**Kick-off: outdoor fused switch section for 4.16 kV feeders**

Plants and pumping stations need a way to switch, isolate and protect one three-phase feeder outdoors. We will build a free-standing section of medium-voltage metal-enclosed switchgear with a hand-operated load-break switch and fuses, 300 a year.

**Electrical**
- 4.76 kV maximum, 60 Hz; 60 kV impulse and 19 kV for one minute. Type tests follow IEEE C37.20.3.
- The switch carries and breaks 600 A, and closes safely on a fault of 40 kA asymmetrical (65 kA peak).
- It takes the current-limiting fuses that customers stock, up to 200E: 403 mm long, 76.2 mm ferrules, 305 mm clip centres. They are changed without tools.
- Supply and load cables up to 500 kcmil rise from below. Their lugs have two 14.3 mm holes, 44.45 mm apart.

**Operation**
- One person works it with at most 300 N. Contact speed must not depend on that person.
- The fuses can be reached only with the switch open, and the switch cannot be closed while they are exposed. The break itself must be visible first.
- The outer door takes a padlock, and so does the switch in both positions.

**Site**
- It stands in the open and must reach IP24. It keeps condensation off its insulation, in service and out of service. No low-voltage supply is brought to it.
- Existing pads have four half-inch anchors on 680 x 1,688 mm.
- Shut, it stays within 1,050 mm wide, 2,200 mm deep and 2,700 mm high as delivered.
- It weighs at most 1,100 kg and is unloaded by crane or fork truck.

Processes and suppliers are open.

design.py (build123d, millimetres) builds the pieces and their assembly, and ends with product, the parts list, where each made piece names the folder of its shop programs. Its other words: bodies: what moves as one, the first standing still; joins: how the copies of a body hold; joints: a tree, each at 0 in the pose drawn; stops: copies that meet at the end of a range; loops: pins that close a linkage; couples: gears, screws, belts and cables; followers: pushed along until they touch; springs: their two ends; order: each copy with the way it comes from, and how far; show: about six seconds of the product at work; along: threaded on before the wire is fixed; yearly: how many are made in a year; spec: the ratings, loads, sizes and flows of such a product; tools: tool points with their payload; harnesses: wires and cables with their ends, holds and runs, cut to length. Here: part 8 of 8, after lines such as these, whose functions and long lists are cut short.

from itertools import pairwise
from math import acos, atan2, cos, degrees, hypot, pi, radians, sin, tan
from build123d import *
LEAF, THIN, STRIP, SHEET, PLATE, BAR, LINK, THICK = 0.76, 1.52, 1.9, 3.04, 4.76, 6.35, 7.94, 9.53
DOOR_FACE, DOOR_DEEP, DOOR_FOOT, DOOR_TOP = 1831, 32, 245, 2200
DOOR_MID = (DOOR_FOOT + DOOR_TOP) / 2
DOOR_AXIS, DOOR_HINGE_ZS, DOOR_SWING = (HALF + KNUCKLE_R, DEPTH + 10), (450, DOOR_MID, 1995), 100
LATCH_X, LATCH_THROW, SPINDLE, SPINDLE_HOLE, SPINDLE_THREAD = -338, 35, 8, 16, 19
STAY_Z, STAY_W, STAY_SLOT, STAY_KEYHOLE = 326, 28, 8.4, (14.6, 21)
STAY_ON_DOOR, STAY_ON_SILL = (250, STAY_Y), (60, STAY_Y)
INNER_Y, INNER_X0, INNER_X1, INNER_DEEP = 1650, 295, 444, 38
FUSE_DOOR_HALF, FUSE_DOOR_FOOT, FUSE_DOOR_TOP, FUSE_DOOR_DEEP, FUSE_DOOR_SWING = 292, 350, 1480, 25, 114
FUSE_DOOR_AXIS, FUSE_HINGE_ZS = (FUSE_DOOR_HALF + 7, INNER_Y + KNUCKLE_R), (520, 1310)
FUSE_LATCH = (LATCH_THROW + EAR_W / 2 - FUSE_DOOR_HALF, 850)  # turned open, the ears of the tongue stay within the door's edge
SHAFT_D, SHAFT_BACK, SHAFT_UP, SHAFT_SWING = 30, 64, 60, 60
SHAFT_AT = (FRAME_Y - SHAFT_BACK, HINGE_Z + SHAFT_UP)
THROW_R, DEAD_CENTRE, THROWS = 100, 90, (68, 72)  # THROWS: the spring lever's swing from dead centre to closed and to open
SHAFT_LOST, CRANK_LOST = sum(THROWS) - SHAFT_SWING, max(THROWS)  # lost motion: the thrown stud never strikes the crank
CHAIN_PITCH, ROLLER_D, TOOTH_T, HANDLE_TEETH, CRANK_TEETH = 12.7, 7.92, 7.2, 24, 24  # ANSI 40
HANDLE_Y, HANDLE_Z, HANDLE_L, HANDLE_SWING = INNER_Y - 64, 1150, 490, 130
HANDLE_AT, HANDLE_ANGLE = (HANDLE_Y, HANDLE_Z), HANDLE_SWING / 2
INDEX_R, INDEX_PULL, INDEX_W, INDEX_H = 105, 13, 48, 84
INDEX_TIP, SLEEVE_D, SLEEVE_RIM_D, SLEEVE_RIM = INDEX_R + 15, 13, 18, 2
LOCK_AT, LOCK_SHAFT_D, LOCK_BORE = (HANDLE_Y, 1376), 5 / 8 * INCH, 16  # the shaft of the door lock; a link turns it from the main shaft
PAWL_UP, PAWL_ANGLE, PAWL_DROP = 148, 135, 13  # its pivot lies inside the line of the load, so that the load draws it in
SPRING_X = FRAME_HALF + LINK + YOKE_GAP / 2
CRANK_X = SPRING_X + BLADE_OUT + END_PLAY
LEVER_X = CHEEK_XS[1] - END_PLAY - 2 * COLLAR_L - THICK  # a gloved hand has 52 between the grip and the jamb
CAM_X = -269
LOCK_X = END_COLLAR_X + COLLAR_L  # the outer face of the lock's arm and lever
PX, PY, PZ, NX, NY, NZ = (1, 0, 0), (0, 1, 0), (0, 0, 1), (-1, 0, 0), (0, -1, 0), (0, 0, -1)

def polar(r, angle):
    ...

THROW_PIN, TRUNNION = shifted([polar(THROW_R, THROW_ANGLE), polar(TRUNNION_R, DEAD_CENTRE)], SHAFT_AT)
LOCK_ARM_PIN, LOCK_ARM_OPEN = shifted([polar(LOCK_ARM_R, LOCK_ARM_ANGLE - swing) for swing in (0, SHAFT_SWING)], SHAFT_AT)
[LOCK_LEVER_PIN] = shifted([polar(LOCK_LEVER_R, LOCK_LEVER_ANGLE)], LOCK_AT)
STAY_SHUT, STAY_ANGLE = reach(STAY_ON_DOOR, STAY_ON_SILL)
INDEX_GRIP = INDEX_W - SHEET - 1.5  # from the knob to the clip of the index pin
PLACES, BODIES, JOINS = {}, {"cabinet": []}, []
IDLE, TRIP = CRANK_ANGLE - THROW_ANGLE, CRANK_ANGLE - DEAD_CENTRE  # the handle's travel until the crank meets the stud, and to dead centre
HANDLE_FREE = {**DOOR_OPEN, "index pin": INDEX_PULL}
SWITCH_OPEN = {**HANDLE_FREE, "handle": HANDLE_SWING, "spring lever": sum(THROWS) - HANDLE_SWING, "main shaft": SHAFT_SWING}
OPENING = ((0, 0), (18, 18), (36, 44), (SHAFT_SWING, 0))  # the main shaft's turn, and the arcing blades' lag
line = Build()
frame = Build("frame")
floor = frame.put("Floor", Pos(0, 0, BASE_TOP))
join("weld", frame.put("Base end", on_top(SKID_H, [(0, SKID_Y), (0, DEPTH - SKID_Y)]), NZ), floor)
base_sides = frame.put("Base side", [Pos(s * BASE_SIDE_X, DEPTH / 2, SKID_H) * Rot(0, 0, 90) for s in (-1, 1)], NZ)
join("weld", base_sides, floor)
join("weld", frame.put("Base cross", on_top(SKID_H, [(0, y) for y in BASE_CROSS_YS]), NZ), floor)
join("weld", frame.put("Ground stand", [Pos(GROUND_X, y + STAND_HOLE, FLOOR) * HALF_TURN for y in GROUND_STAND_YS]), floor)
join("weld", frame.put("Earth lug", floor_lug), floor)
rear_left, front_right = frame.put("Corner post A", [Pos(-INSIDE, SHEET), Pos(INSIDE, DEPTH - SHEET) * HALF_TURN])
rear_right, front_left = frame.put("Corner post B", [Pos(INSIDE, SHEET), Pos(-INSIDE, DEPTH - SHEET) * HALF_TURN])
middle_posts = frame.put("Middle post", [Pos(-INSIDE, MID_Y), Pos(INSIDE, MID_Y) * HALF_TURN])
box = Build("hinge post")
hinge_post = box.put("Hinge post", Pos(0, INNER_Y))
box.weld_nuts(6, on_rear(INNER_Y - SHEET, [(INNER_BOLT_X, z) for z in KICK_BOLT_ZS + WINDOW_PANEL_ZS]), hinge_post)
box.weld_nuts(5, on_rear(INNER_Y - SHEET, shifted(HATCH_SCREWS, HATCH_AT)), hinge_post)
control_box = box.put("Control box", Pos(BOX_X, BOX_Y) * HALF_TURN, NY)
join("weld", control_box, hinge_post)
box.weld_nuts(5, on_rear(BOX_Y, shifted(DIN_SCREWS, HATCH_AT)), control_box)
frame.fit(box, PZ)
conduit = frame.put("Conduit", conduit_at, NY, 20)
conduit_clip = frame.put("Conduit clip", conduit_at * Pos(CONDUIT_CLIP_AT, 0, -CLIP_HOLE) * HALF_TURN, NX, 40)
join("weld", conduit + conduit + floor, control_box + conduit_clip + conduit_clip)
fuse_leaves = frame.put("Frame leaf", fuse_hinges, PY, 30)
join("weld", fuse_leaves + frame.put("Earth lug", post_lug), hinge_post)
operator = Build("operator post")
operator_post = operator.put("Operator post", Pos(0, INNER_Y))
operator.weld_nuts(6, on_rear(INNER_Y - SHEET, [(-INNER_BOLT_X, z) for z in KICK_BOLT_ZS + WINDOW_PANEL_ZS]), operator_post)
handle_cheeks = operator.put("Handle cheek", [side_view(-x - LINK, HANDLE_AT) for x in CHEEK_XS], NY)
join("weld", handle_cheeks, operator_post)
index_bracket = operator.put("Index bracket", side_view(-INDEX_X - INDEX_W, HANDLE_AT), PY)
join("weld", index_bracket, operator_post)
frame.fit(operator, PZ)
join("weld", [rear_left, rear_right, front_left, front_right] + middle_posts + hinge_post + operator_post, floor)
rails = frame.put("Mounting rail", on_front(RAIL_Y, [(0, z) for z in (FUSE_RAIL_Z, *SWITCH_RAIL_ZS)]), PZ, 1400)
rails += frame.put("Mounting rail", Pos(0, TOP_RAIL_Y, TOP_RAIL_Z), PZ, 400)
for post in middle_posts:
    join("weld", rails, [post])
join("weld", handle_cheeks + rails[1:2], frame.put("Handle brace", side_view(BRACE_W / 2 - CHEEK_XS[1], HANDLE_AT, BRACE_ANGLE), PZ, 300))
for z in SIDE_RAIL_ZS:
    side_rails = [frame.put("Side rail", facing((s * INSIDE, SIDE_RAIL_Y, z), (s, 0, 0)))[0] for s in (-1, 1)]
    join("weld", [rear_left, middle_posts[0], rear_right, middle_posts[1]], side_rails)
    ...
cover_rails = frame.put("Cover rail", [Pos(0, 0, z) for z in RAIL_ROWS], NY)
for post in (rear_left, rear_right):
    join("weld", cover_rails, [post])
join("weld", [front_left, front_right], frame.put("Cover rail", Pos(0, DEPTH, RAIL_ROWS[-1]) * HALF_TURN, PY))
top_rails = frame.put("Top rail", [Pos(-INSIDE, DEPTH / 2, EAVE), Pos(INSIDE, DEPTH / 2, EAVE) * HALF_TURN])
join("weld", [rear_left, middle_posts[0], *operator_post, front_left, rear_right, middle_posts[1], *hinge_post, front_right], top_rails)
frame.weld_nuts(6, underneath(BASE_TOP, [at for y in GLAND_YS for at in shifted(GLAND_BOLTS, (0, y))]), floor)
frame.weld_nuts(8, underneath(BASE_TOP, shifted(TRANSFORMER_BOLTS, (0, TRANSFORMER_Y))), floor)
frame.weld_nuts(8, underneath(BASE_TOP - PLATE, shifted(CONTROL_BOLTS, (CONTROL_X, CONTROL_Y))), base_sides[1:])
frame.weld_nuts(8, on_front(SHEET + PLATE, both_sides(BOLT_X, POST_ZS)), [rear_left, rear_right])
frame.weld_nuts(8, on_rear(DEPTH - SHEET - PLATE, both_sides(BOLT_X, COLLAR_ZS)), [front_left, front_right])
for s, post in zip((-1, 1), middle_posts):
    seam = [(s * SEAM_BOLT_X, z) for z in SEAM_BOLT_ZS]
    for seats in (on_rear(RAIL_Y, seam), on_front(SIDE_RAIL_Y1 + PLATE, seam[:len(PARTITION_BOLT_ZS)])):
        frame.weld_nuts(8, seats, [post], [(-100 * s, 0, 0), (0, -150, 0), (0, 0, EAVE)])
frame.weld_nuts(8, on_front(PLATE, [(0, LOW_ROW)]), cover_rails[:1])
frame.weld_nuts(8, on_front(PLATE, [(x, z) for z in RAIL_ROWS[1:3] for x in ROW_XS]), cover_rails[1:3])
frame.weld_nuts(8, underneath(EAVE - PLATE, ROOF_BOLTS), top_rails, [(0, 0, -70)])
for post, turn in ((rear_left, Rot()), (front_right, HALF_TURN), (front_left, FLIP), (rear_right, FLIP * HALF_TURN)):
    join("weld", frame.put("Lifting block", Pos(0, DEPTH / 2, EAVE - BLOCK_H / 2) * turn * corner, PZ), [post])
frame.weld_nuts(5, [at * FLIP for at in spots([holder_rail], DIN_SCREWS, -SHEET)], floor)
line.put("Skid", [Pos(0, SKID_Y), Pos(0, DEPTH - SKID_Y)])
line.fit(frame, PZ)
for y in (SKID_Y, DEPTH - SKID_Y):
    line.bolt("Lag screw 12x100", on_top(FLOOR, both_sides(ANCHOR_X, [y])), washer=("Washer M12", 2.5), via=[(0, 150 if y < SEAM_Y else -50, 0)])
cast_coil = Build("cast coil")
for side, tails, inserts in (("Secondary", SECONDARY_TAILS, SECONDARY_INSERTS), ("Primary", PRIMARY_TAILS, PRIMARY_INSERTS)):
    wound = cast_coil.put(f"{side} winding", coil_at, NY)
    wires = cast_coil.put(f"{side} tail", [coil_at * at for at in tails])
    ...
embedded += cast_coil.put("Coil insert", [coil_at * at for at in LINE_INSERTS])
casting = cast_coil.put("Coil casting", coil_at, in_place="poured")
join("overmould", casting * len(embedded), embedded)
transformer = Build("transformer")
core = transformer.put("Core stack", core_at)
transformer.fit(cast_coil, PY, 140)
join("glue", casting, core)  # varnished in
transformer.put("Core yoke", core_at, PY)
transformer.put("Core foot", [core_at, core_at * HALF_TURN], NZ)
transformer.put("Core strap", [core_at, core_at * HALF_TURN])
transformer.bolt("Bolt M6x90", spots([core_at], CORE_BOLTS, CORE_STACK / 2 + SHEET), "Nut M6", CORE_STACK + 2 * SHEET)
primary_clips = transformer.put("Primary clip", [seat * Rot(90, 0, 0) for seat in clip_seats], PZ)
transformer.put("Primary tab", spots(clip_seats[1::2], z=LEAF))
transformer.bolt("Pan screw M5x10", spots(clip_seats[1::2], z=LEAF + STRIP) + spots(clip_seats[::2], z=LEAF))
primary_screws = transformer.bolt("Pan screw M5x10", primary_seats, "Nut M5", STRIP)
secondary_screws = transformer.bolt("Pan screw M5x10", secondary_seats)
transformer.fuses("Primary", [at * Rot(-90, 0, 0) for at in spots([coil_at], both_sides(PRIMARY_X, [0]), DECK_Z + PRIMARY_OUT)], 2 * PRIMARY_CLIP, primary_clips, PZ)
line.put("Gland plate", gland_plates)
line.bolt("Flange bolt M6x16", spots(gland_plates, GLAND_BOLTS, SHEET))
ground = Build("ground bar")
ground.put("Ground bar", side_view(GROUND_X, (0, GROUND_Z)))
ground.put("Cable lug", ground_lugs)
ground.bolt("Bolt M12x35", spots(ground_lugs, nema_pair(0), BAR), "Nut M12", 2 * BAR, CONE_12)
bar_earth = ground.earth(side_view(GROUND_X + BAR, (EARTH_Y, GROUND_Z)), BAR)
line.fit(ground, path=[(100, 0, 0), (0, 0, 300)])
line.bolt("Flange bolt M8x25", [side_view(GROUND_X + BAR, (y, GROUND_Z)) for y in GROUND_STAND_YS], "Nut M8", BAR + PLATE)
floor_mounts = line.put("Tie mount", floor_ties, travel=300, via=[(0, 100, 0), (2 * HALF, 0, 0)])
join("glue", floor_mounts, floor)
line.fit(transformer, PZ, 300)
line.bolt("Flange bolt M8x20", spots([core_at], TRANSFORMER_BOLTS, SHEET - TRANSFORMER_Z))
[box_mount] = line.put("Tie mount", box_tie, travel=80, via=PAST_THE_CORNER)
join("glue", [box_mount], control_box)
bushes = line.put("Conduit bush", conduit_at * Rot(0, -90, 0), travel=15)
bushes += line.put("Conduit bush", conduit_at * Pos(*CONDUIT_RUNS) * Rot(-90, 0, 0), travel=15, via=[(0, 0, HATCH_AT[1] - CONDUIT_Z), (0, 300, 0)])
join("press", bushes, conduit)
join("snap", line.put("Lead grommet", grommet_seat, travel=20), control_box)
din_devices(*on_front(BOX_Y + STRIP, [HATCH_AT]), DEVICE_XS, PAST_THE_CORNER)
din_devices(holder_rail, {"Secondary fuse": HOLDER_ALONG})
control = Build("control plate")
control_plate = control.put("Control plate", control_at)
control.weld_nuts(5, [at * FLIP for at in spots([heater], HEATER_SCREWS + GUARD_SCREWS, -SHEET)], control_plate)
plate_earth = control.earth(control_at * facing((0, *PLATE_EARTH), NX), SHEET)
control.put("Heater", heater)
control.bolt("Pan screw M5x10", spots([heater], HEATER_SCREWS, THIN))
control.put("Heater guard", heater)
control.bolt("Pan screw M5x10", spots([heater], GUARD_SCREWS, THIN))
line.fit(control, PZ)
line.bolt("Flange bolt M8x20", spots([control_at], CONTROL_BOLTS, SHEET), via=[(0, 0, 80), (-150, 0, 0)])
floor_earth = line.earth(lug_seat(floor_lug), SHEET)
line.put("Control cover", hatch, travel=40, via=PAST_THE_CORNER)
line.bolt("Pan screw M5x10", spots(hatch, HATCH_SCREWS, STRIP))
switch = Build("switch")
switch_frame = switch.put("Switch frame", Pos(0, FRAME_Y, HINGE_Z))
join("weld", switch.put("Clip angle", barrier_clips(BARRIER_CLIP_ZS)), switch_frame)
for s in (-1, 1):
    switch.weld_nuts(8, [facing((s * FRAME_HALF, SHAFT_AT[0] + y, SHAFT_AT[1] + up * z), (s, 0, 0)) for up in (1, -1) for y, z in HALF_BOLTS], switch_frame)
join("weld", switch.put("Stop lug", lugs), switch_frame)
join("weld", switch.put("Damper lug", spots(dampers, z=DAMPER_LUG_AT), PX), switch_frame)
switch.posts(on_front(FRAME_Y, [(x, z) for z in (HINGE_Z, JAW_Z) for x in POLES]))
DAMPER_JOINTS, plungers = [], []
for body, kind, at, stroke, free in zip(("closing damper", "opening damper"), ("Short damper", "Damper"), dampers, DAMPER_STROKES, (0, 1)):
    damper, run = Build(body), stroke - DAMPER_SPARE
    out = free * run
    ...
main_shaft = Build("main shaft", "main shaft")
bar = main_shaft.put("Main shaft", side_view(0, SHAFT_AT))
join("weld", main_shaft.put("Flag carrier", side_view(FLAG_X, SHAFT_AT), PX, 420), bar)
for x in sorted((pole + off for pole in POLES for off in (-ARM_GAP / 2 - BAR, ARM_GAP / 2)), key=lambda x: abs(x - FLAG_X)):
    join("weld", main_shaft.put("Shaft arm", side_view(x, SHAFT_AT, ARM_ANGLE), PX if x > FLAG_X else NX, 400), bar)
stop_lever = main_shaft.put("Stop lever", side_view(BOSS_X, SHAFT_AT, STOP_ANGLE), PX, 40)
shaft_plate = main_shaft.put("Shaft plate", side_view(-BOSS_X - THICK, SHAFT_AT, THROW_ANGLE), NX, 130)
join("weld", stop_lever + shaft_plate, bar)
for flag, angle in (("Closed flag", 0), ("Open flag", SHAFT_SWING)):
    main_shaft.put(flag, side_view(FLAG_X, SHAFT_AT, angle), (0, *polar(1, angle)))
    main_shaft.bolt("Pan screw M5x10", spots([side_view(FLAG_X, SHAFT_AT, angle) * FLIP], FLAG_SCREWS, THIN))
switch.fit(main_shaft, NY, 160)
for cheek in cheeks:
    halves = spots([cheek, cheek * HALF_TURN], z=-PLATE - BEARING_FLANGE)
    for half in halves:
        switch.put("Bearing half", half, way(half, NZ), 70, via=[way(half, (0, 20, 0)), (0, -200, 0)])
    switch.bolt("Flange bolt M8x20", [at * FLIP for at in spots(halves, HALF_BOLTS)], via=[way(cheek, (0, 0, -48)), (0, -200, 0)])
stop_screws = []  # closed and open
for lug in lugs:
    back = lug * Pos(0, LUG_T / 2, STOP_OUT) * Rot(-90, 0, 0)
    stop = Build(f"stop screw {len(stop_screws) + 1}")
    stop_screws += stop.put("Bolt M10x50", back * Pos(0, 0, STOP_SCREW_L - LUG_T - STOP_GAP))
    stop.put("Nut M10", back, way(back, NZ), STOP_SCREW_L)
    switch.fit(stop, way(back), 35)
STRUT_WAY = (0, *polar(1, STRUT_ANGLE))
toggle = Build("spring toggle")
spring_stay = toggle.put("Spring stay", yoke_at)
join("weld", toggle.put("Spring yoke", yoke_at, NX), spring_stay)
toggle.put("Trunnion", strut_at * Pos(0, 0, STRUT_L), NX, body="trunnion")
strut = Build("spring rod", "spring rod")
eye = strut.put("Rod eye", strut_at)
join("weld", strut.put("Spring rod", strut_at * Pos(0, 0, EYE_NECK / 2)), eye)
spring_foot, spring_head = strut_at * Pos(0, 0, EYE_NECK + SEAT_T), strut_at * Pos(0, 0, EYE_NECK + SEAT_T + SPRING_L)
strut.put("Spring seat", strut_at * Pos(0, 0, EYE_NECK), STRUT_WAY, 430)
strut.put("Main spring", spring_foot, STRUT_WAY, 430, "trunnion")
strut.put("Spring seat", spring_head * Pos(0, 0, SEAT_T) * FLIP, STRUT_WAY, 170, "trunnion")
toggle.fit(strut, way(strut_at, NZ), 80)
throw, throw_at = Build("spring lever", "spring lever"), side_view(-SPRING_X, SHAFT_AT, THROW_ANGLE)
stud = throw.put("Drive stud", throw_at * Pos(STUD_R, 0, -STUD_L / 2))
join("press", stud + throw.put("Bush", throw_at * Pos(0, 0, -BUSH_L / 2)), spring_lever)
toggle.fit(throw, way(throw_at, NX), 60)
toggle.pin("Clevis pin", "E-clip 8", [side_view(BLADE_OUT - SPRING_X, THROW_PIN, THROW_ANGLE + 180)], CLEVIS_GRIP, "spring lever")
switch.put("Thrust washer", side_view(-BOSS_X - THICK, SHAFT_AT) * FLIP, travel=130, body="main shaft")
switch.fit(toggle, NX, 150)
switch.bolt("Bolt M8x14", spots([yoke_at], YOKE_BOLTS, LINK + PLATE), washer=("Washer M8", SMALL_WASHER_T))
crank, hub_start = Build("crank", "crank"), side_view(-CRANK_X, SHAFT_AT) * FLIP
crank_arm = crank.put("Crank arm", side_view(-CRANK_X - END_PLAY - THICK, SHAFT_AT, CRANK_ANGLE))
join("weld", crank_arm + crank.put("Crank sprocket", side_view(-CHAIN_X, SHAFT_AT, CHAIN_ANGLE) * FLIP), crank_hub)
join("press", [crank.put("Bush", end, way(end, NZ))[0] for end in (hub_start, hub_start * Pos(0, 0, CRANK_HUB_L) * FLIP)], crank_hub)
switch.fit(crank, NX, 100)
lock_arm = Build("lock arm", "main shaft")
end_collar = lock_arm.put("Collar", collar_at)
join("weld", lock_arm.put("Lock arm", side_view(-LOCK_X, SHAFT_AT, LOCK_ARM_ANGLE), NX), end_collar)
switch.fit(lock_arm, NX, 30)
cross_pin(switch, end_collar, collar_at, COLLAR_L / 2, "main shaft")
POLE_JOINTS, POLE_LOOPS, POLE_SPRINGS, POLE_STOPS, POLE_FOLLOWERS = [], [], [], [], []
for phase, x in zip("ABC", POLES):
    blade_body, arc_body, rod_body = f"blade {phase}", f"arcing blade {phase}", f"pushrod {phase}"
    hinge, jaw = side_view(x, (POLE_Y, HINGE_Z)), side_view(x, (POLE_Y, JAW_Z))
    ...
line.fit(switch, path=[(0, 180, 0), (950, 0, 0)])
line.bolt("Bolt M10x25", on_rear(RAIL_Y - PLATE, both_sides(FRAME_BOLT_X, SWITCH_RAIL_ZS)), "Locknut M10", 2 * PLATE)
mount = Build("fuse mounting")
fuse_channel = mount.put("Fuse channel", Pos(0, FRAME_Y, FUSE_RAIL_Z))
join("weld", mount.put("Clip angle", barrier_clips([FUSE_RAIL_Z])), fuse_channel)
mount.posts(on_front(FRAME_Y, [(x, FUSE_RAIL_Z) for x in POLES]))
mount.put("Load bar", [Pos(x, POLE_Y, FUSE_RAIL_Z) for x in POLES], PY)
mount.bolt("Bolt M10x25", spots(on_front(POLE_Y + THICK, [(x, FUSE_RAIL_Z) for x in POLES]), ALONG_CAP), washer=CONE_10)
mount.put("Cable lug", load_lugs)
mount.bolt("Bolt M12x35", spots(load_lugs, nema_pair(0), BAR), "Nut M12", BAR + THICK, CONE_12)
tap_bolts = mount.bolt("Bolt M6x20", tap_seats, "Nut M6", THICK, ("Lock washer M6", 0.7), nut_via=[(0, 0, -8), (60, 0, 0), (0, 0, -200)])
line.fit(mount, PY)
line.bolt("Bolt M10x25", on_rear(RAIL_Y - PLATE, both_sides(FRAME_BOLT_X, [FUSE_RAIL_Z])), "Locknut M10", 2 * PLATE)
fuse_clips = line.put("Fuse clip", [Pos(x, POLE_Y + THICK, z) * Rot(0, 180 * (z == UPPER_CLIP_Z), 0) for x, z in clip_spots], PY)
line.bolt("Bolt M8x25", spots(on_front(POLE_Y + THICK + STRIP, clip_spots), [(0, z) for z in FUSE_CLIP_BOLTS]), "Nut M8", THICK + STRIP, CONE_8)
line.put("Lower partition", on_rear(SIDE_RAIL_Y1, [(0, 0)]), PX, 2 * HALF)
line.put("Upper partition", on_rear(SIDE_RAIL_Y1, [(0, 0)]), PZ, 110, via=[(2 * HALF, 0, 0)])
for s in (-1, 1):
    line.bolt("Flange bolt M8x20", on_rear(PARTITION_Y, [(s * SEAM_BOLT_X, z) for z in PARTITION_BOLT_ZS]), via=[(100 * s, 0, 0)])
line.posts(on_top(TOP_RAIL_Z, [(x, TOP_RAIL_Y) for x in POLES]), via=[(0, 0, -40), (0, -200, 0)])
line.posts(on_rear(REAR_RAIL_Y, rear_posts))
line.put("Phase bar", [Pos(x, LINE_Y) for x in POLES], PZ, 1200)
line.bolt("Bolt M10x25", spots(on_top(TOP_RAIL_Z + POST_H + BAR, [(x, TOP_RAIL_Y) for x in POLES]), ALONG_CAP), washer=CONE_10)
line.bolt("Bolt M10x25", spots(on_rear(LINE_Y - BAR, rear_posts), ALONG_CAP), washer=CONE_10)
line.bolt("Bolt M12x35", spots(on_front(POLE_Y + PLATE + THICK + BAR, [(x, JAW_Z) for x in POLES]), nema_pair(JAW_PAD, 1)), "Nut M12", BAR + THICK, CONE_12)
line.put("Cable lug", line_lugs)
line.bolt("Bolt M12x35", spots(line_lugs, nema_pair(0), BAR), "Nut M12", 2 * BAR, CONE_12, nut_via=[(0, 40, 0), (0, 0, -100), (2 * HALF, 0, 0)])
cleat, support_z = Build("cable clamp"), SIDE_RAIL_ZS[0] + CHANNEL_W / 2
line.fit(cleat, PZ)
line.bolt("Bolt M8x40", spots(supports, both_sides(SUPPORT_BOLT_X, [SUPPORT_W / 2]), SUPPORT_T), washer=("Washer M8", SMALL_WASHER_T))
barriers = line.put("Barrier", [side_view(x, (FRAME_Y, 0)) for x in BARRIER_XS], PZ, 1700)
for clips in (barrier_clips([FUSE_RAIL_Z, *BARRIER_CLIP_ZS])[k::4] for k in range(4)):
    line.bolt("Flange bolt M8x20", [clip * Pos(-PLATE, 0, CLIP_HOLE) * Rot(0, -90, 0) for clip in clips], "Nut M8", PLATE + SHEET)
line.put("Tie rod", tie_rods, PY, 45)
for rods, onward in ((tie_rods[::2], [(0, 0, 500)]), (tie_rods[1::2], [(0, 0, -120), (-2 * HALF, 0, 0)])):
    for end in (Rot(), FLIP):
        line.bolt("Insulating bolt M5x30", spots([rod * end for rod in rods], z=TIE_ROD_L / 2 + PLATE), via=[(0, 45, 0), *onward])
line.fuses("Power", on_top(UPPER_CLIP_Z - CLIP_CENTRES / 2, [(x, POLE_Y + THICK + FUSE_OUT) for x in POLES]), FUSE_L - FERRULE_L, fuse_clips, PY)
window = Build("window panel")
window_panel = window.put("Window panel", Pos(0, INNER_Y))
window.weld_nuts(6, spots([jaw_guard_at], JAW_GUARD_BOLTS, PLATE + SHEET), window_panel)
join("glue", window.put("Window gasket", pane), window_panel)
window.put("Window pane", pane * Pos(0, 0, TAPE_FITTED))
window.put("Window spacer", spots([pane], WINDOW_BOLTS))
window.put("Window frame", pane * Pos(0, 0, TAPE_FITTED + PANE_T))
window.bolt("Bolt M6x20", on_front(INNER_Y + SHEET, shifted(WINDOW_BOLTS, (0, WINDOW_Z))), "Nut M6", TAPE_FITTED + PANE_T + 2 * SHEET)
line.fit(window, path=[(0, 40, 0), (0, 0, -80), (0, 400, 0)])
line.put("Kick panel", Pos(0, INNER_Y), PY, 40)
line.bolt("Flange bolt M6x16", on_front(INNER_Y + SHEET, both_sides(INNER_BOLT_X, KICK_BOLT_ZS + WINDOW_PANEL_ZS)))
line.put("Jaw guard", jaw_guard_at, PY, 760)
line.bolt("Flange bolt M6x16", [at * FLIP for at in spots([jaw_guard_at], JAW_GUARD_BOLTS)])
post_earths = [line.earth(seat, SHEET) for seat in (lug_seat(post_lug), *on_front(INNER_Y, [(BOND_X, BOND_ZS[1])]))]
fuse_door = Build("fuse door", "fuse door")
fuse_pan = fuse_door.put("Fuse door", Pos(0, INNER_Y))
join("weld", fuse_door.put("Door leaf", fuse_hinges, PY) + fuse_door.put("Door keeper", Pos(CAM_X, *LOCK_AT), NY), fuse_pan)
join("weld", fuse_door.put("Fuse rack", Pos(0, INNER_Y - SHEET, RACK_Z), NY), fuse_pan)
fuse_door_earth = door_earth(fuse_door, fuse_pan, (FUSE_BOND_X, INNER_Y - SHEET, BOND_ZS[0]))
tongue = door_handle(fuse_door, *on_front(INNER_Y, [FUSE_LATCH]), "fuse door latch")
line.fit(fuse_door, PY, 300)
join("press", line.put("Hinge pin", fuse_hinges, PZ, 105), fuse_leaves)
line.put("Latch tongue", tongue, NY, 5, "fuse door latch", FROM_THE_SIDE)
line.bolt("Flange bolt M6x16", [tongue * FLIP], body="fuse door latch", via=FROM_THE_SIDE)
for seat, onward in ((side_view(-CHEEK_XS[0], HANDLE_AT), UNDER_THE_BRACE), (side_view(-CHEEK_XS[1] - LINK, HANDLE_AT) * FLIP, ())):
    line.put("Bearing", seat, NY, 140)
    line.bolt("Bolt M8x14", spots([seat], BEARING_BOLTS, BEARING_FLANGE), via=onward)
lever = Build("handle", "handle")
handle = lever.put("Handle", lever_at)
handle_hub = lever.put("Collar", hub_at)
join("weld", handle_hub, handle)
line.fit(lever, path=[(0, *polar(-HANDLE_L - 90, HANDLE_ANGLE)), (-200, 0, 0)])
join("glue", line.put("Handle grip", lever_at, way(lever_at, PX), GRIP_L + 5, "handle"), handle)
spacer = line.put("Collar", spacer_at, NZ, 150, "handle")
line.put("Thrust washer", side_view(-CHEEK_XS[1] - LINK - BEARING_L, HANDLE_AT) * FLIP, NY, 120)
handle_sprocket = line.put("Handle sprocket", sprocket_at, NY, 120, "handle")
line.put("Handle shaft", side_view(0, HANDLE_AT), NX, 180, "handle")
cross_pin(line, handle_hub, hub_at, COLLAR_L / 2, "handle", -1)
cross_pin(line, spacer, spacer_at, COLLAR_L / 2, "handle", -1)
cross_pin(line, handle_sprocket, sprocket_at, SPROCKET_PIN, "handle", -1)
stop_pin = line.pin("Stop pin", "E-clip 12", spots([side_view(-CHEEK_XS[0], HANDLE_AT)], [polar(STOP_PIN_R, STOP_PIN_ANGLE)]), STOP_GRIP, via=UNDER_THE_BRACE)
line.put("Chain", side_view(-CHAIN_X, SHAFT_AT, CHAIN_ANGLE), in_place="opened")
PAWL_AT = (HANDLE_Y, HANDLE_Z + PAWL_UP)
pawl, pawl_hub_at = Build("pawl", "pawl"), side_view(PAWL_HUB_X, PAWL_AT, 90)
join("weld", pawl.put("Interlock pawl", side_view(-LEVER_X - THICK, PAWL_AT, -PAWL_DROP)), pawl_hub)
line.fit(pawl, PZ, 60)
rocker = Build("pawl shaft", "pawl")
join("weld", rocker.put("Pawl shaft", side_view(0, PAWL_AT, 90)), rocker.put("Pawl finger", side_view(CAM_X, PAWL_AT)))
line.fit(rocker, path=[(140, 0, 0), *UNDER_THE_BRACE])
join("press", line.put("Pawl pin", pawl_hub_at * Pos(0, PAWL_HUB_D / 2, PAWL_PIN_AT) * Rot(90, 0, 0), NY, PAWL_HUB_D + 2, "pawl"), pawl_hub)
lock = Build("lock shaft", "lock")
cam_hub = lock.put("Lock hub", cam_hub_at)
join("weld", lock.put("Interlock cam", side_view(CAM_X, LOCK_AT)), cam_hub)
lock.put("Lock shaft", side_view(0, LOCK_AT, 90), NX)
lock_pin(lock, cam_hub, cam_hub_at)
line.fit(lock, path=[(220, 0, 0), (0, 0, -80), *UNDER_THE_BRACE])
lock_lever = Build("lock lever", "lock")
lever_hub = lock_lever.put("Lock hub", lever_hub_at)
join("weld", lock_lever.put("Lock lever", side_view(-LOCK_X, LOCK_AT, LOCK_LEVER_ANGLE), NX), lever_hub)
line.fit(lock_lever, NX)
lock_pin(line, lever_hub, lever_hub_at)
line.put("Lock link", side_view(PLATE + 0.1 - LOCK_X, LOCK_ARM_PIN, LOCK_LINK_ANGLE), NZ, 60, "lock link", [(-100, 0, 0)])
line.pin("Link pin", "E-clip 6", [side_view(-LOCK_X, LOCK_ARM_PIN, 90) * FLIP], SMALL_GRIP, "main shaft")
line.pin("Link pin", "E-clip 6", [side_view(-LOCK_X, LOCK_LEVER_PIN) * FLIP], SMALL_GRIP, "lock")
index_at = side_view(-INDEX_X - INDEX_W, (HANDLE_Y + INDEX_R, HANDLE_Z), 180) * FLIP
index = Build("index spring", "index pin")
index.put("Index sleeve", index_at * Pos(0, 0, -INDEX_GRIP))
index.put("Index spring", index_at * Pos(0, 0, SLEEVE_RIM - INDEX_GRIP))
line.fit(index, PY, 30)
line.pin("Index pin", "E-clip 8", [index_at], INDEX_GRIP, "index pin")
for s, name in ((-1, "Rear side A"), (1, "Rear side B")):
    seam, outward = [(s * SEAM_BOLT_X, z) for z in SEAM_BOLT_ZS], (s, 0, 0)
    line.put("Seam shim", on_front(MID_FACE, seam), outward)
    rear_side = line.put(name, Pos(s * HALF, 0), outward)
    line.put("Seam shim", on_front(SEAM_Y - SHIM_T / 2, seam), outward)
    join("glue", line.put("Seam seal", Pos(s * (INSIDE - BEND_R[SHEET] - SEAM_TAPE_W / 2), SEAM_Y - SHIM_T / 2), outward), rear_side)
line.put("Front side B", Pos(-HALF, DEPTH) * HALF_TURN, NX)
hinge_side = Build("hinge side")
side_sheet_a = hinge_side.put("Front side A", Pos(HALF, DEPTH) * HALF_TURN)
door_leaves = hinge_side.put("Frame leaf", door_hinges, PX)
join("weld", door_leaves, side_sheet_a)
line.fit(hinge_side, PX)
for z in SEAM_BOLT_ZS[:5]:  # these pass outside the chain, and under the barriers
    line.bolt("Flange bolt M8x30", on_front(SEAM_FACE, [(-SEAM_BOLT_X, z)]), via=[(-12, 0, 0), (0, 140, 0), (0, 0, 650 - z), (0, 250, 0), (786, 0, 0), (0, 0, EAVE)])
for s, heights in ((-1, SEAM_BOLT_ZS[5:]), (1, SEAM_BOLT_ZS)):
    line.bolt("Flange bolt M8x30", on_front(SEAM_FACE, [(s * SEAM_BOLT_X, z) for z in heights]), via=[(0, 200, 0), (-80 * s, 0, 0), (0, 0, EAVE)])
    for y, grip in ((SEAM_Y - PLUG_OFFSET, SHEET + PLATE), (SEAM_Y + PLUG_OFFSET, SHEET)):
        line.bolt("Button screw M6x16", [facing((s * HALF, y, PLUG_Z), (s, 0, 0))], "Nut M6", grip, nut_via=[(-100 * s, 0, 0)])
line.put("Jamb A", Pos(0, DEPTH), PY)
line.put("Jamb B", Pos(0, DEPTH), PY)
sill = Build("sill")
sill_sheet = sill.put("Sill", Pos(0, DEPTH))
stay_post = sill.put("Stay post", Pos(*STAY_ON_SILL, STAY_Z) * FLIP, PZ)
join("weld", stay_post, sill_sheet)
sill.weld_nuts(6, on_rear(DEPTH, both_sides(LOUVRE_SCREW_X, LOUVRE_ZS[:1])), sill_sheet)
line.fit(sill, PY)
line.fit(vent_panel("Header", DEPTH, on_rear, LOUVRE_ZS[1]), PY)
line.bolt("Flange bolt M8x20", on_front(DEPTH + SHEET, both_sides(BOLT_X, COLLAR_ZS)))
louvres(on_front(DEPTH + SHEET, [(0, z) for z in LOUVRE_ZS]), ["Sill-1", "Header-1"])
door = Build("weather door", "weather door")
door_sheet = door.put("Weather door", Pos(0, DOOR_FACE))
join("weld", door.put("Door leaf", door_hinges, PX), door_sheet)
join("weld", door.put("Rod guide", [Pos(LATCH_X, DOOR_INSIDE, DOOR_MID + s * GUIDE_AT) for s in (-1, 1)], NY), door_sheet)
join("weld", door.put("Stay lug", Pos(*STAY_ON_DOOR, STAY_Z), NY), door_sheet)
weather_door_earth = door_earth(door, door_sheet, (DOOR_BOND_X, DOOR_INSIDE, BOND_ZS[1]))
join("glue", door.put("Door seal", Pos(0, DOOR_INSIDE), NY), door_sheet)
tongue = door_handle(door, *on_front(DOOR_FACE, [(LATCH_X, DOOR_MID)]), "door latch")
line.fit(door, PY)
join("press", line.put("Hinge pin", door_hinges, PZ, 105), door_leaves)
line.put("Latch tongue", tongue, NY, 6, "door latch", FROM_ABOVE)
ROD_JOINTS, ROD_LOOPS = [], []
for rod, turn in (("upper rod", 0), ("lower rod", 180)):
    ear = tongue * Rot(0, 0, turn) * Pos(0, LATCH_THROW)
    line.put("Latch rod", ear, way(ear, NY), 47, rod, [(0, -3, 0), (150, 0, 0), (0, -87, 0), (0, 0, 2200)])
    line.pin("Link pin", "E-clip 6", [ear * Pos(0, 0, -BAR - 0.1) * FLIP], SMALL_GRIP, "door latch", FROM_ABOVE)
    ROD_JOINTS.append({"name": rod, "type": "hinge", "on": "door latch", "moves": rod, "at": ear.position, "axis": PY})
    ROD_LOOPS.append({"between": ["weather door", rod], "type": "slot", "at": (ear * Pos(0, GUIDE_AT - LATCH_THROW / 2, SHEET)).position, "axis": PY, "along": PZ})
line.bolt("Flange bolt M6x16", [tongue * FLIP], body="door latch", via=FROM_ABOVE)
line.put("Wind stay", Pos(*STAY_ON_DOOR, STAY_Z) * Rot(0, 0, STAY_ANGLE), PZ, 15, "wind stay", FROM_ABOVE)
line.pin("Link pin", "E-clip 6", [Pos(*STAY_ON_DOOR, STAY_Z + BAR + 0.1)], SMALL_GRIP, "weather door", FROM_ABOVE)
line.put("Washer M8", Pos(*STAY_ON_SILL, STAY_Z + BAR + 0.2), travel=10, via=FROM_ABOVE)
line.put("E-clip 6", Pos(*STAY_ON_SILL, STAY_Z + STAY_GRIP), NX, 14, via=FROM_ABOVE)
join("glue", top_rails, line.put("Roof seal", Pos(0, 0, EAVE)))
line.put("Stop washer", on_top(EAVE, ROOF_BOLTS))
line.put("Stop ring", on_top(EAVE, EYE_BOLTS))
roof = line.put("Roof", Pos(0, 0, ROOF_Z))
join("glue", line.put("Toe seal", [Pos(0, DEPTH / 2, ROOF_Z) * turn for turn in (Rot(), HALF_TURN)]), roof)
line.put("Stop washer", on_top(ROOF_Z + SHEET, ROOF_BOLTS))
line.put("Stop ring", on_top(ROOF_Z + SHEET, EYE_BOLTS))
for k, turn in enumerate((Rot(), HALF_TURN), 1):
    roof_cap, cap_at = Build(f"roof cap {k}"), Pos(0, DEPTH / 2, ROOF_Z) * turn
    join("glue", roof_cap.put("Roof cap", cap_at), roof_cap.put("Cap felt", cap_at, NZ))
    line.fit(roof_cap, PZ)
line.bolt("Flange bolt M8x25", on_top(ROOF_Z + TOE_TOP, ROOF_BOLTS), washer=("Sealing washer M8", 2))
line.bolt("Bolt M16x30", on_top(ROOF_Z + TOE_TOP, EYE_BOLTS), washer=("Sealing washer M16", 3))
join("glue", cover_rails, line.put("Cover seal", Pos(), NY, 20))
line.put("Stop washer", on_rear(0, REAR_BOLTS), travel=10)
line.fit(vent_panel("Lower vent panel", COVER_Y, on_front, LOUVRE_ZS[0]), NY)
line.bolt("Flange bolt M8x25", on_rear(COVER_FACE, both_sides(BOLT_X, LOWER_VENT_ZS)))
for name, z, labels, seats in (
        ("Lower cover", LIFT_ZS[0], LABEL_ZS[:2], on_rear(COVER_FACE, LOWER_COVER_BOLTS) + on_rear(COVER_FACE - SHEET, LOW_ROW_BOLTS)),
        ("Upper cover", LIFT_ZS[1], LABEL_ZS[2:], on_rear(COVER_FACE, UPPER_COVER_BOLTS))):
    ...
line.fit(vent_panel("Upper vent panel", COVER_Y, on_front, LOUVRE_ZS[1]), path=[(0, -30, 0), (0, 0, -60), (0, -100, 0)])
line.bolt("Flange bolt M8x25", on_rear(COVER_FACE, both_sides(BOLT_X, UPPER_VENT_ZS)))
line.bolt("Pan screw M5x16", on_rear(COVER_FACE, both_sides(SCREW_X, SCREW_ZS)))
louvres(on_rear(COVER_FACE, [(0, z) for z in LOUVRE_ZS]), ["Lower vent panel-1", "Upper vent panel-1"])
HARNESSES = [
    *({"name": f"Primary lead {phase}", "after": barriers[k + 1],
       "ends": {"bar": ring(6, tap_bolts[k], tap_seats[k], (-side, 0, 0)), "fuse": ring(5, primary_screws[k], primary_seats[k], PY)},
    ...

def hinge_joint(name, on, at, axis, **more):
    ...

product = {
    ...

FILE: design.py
    "bodies": BODIES,
    "joins": JOINS,
    "joints": [  # covers, filters and fuses come off in service, but have no joints
        # Wide open, the wind stay drops over its post and holds the door; that drop is no joint
        hinge_joint("weather door", "cabinet", (*DOOR_AXIS, DOOR_MID), NZ, range=[0, DOOR_SWING], after={"door latch": 90}, holds_by="hand"),
        hinge_joint("door latch", "weather door", (LATCH_X, DOOR_FACE, DOOR_MID), NY, range=[0, 90], holds_by=["Door lever-2", "Handle rose-2"]),
        *ROD_JOINTS,
        hinge_joint("wind stay", "weather door", (*STAY_ON_DOOR, STAY_Z), PZ),
        {"name": "index pin", "type": "slide", "on": "cabinet", "moves": "index pin", "at": index_at.position, "axis": NX, "range": [0, INDEX_PULL]},
        hinge_joint("handle", "cabinet", (-LEVER_X, *HANDLE_AT), NX, range=[0, HANDLE_SWING], after={**HANDLE_FREE, "spring lever": 0}, holds_by=["Index pin-1", "Handle-1"]),
        hinge_joint("crank", "cabinet", (-CRANK_X, *SHAFT_AT), NX),
        # The spring lever's angle counts from the crank, so its range is the lost motion.
        hinge_joint("spring lever", "crank", (-SPRING_X, *SHAFT_AT), NX, range=[-IDLE, CRANK_LOST - IDLE], after={**HANDLE_FREE, "handle": IDLE},
                    holds_by=["Main spring-1", "Spring seat-1"]),
        # The stud takes the main shaft along at the ends of the shaft plate's slot; that push is no couple
        hinge_joint("main shaft", "cabinet", (0, *SHAFT_AT), NX, range=[0, SHAFT_SWING], after={**HANDLE_FREE, "handle": TRIP, "spring lever": -IDLE}),
        hinge_joint("trunnion", "cabinet", (-SPRING_X, *TRUNNION), PX),
        {"name": "spring rod", "type": "slide", "on": "trunnion", "moves": "spring rod", "at": (-SPRING_X, *TRUNNION), "axis": STRUT_WAY},
        hinge_joint("lock link", "main shaft", (-LOCK_X, *LOCK_ARM_PIN), PX),
        hinge_joint("lock", "cabinet", (CAM_X, *LOCK_AT), NX),
        *DAMPER_JOINTS,
        *POLE_JOINTS,
        hinge_joint("fuse door", "cabinet", (*FUSE_DOOR_AXIS, FUSE_LATCH[1]), NZ, range=[0, FUSE_DOOR_SWING],
                    after={**SWITCH_OPEN, "fuse door latch": 90}, holds_by="hand"),
        hinge_joint("fuse door latch", "fuse door", (FUSE_LATCH[0], INNER_Y, FUSE_LATCH[1]), NY, range=[0, 90], holds_by=["Door lever-1", "Handle rose-1"]),
        hinge_joint("pawl", "cabinet", (CAM_X, *PAWL_AT), PX, range=[0, PAWL_DROP]),
    ],
    "couples": [{"follows": "crank", "drive": "handle", "ratio": HANDLE_TEETH / CRANK_TEETH, "between": ["Crank sprocket-1", "Handle sprocket-1"], "belt": "Chain-1"}],
    "followers": [
        *POLE_FOLLOWERS,
        {"joint": "pawl", "between": ["Pawl finger-1", "Fuse door-1"], "toward": 1},
        *({"joint": joint["name"], "between": [plunger, *stop_lever], "toward": 1} for joint, plunger in zip(DAMPER_JOINTS, plungers)),
    ],
    "loops": [
        *POLE_LOOPS,
        *ROD_LOOPS,
        {"between": ["spring rod", "spring lever"], "at": (-SPRING_X, *THROW_PIN), "axis": PX},
        {"between": ["lock link", "lock"], "at": (-LOCK_X, *LOCK_LEVER_PIN), "axis": PX},
        {"between": ["wind stay", "cabinet"], "type": "slot", "at": (*STAY_ON_SILL, STAY_Z), "axis": PZ, "along": (*polar(1, STAY_ANGLE), 0)},
    ],
    "stops": [
        *POLE_STOPS,
        *({"joint": "main shaft", "at": at, "between": [*stop_lever, screw]} for at, screw in zip((0, SHAFT_SWING), stop_screws)),
        *({"joint": "handle", "at": at, "between": handle + stop_pin} for at in (0, HANDLE_SWING)),
        *({"joint": "spring lever", "at": at - IDLE, "between": stud + crank_arm} for at in (0, CRANK_LOST)),
        {"joint": "weather door", "at": DOOR_SWING, "between": ["Wind stay-1", *stay_post]},
        {"joint": "index pin", "at": 0, "between": ["Index pin-1", *index_bracket]},
        {"joint": "index pin", "at": INDEX_PULL, "between": ["Index sleeve-1", *index_bracket]},
    ],
    "springs": [
        *POLE_SPRINGS,
        {"copy": "Main spring-1", "from": ["spring rod", spring_foot.position], "to": ["trunnion", spring_head.position]},
        {"copy": "Index spring-1", "from": ["index pin", (index_at * Pos(0, 0, SLEEVE_RIM - INDEX_GRIP)).position], "to": ["cabinet", (index_at * Pos(0, 0, -SHEET)).position]},
    ],
    "harnesses": HARNESSES,
    "order": line.steps,
    "show": [
        {"move": {"door latch": 90}, "seconds": 0.7},
        {"move": {"weather door": DOOR_SWING}, "seconds": 1.5},
        {"move": {"index pin": INDEX_PULL}, "seconds": 0.3},
        {"move": {"handle": IDLE, "spring lever": -IDLE}, "seconds": 0.2, "steady": True},
        {"move": {"handle": TRIP, "spring lever": -IDLE}, "seconds": 1.2, "steady": True},
        *({"move": {"handle": TRIP, "spring lever": SHAFT_LOST + turn - TRIP, "main shaft": turn, **{f"arcing blade {phase}": lag for phase in "ABC"}},
           "seconds": 0.15, "steady": True} for turn, lag in OPENING),
        {"move": {"handle": HANDLE_SWING, "spring lever": sum(THROWS) - HANDLE_SWING}, "seconds": 0.5, "steady": True},
        {"move": {"index pin": 0}, "seconds": 0.2},
        {"move": {"fuse door latch": 90}, "seconds": 0.5},
        {"move": {"fuse door": 90}, "seconds": 1.5},
    ],
    "spec": {
        "size": [940, 1956, 2438],
        "grams": 900000,
        # 600 A is the rating of switch and bars; with these fuses the section carries 200 A, and the losses are for that.
        # 40 kA is the asymmetrical current that it closes on and bears.
        "volts": 4760, "amps": 600, "hz": 60, "ka": 40, "bil_kv": 60, "watts_lost": 550, "cooling": "AN", "ip": "IP24",
        "hot": {"Heater-1": 250},  # the sheath; its cap and leads stay cooler
        "work": [{"drive": "handle", "by": "arm", "out": "crank", "travel": HANDLE_SWING * HANDLE_TEETH / CRANK_TEETH},
                 {"drive": "main shaft", "by": "spring", "out": "blade B", "travel": 49}],
        "swap": {"pull": PY, "grip": "Power fuse-2", "release": "fuse door", "live": False, "tools": False},
        "mates": [["Phase bar-2", "NEMA pad 2"], ["Load bar-2", "NEMA pad 2"], ["Ground bar-1", "NEMA pad 2"], ["DIN rail-1", "DIN rail"], ["Heater breaker-1", "DIN foot"]],
    },
}
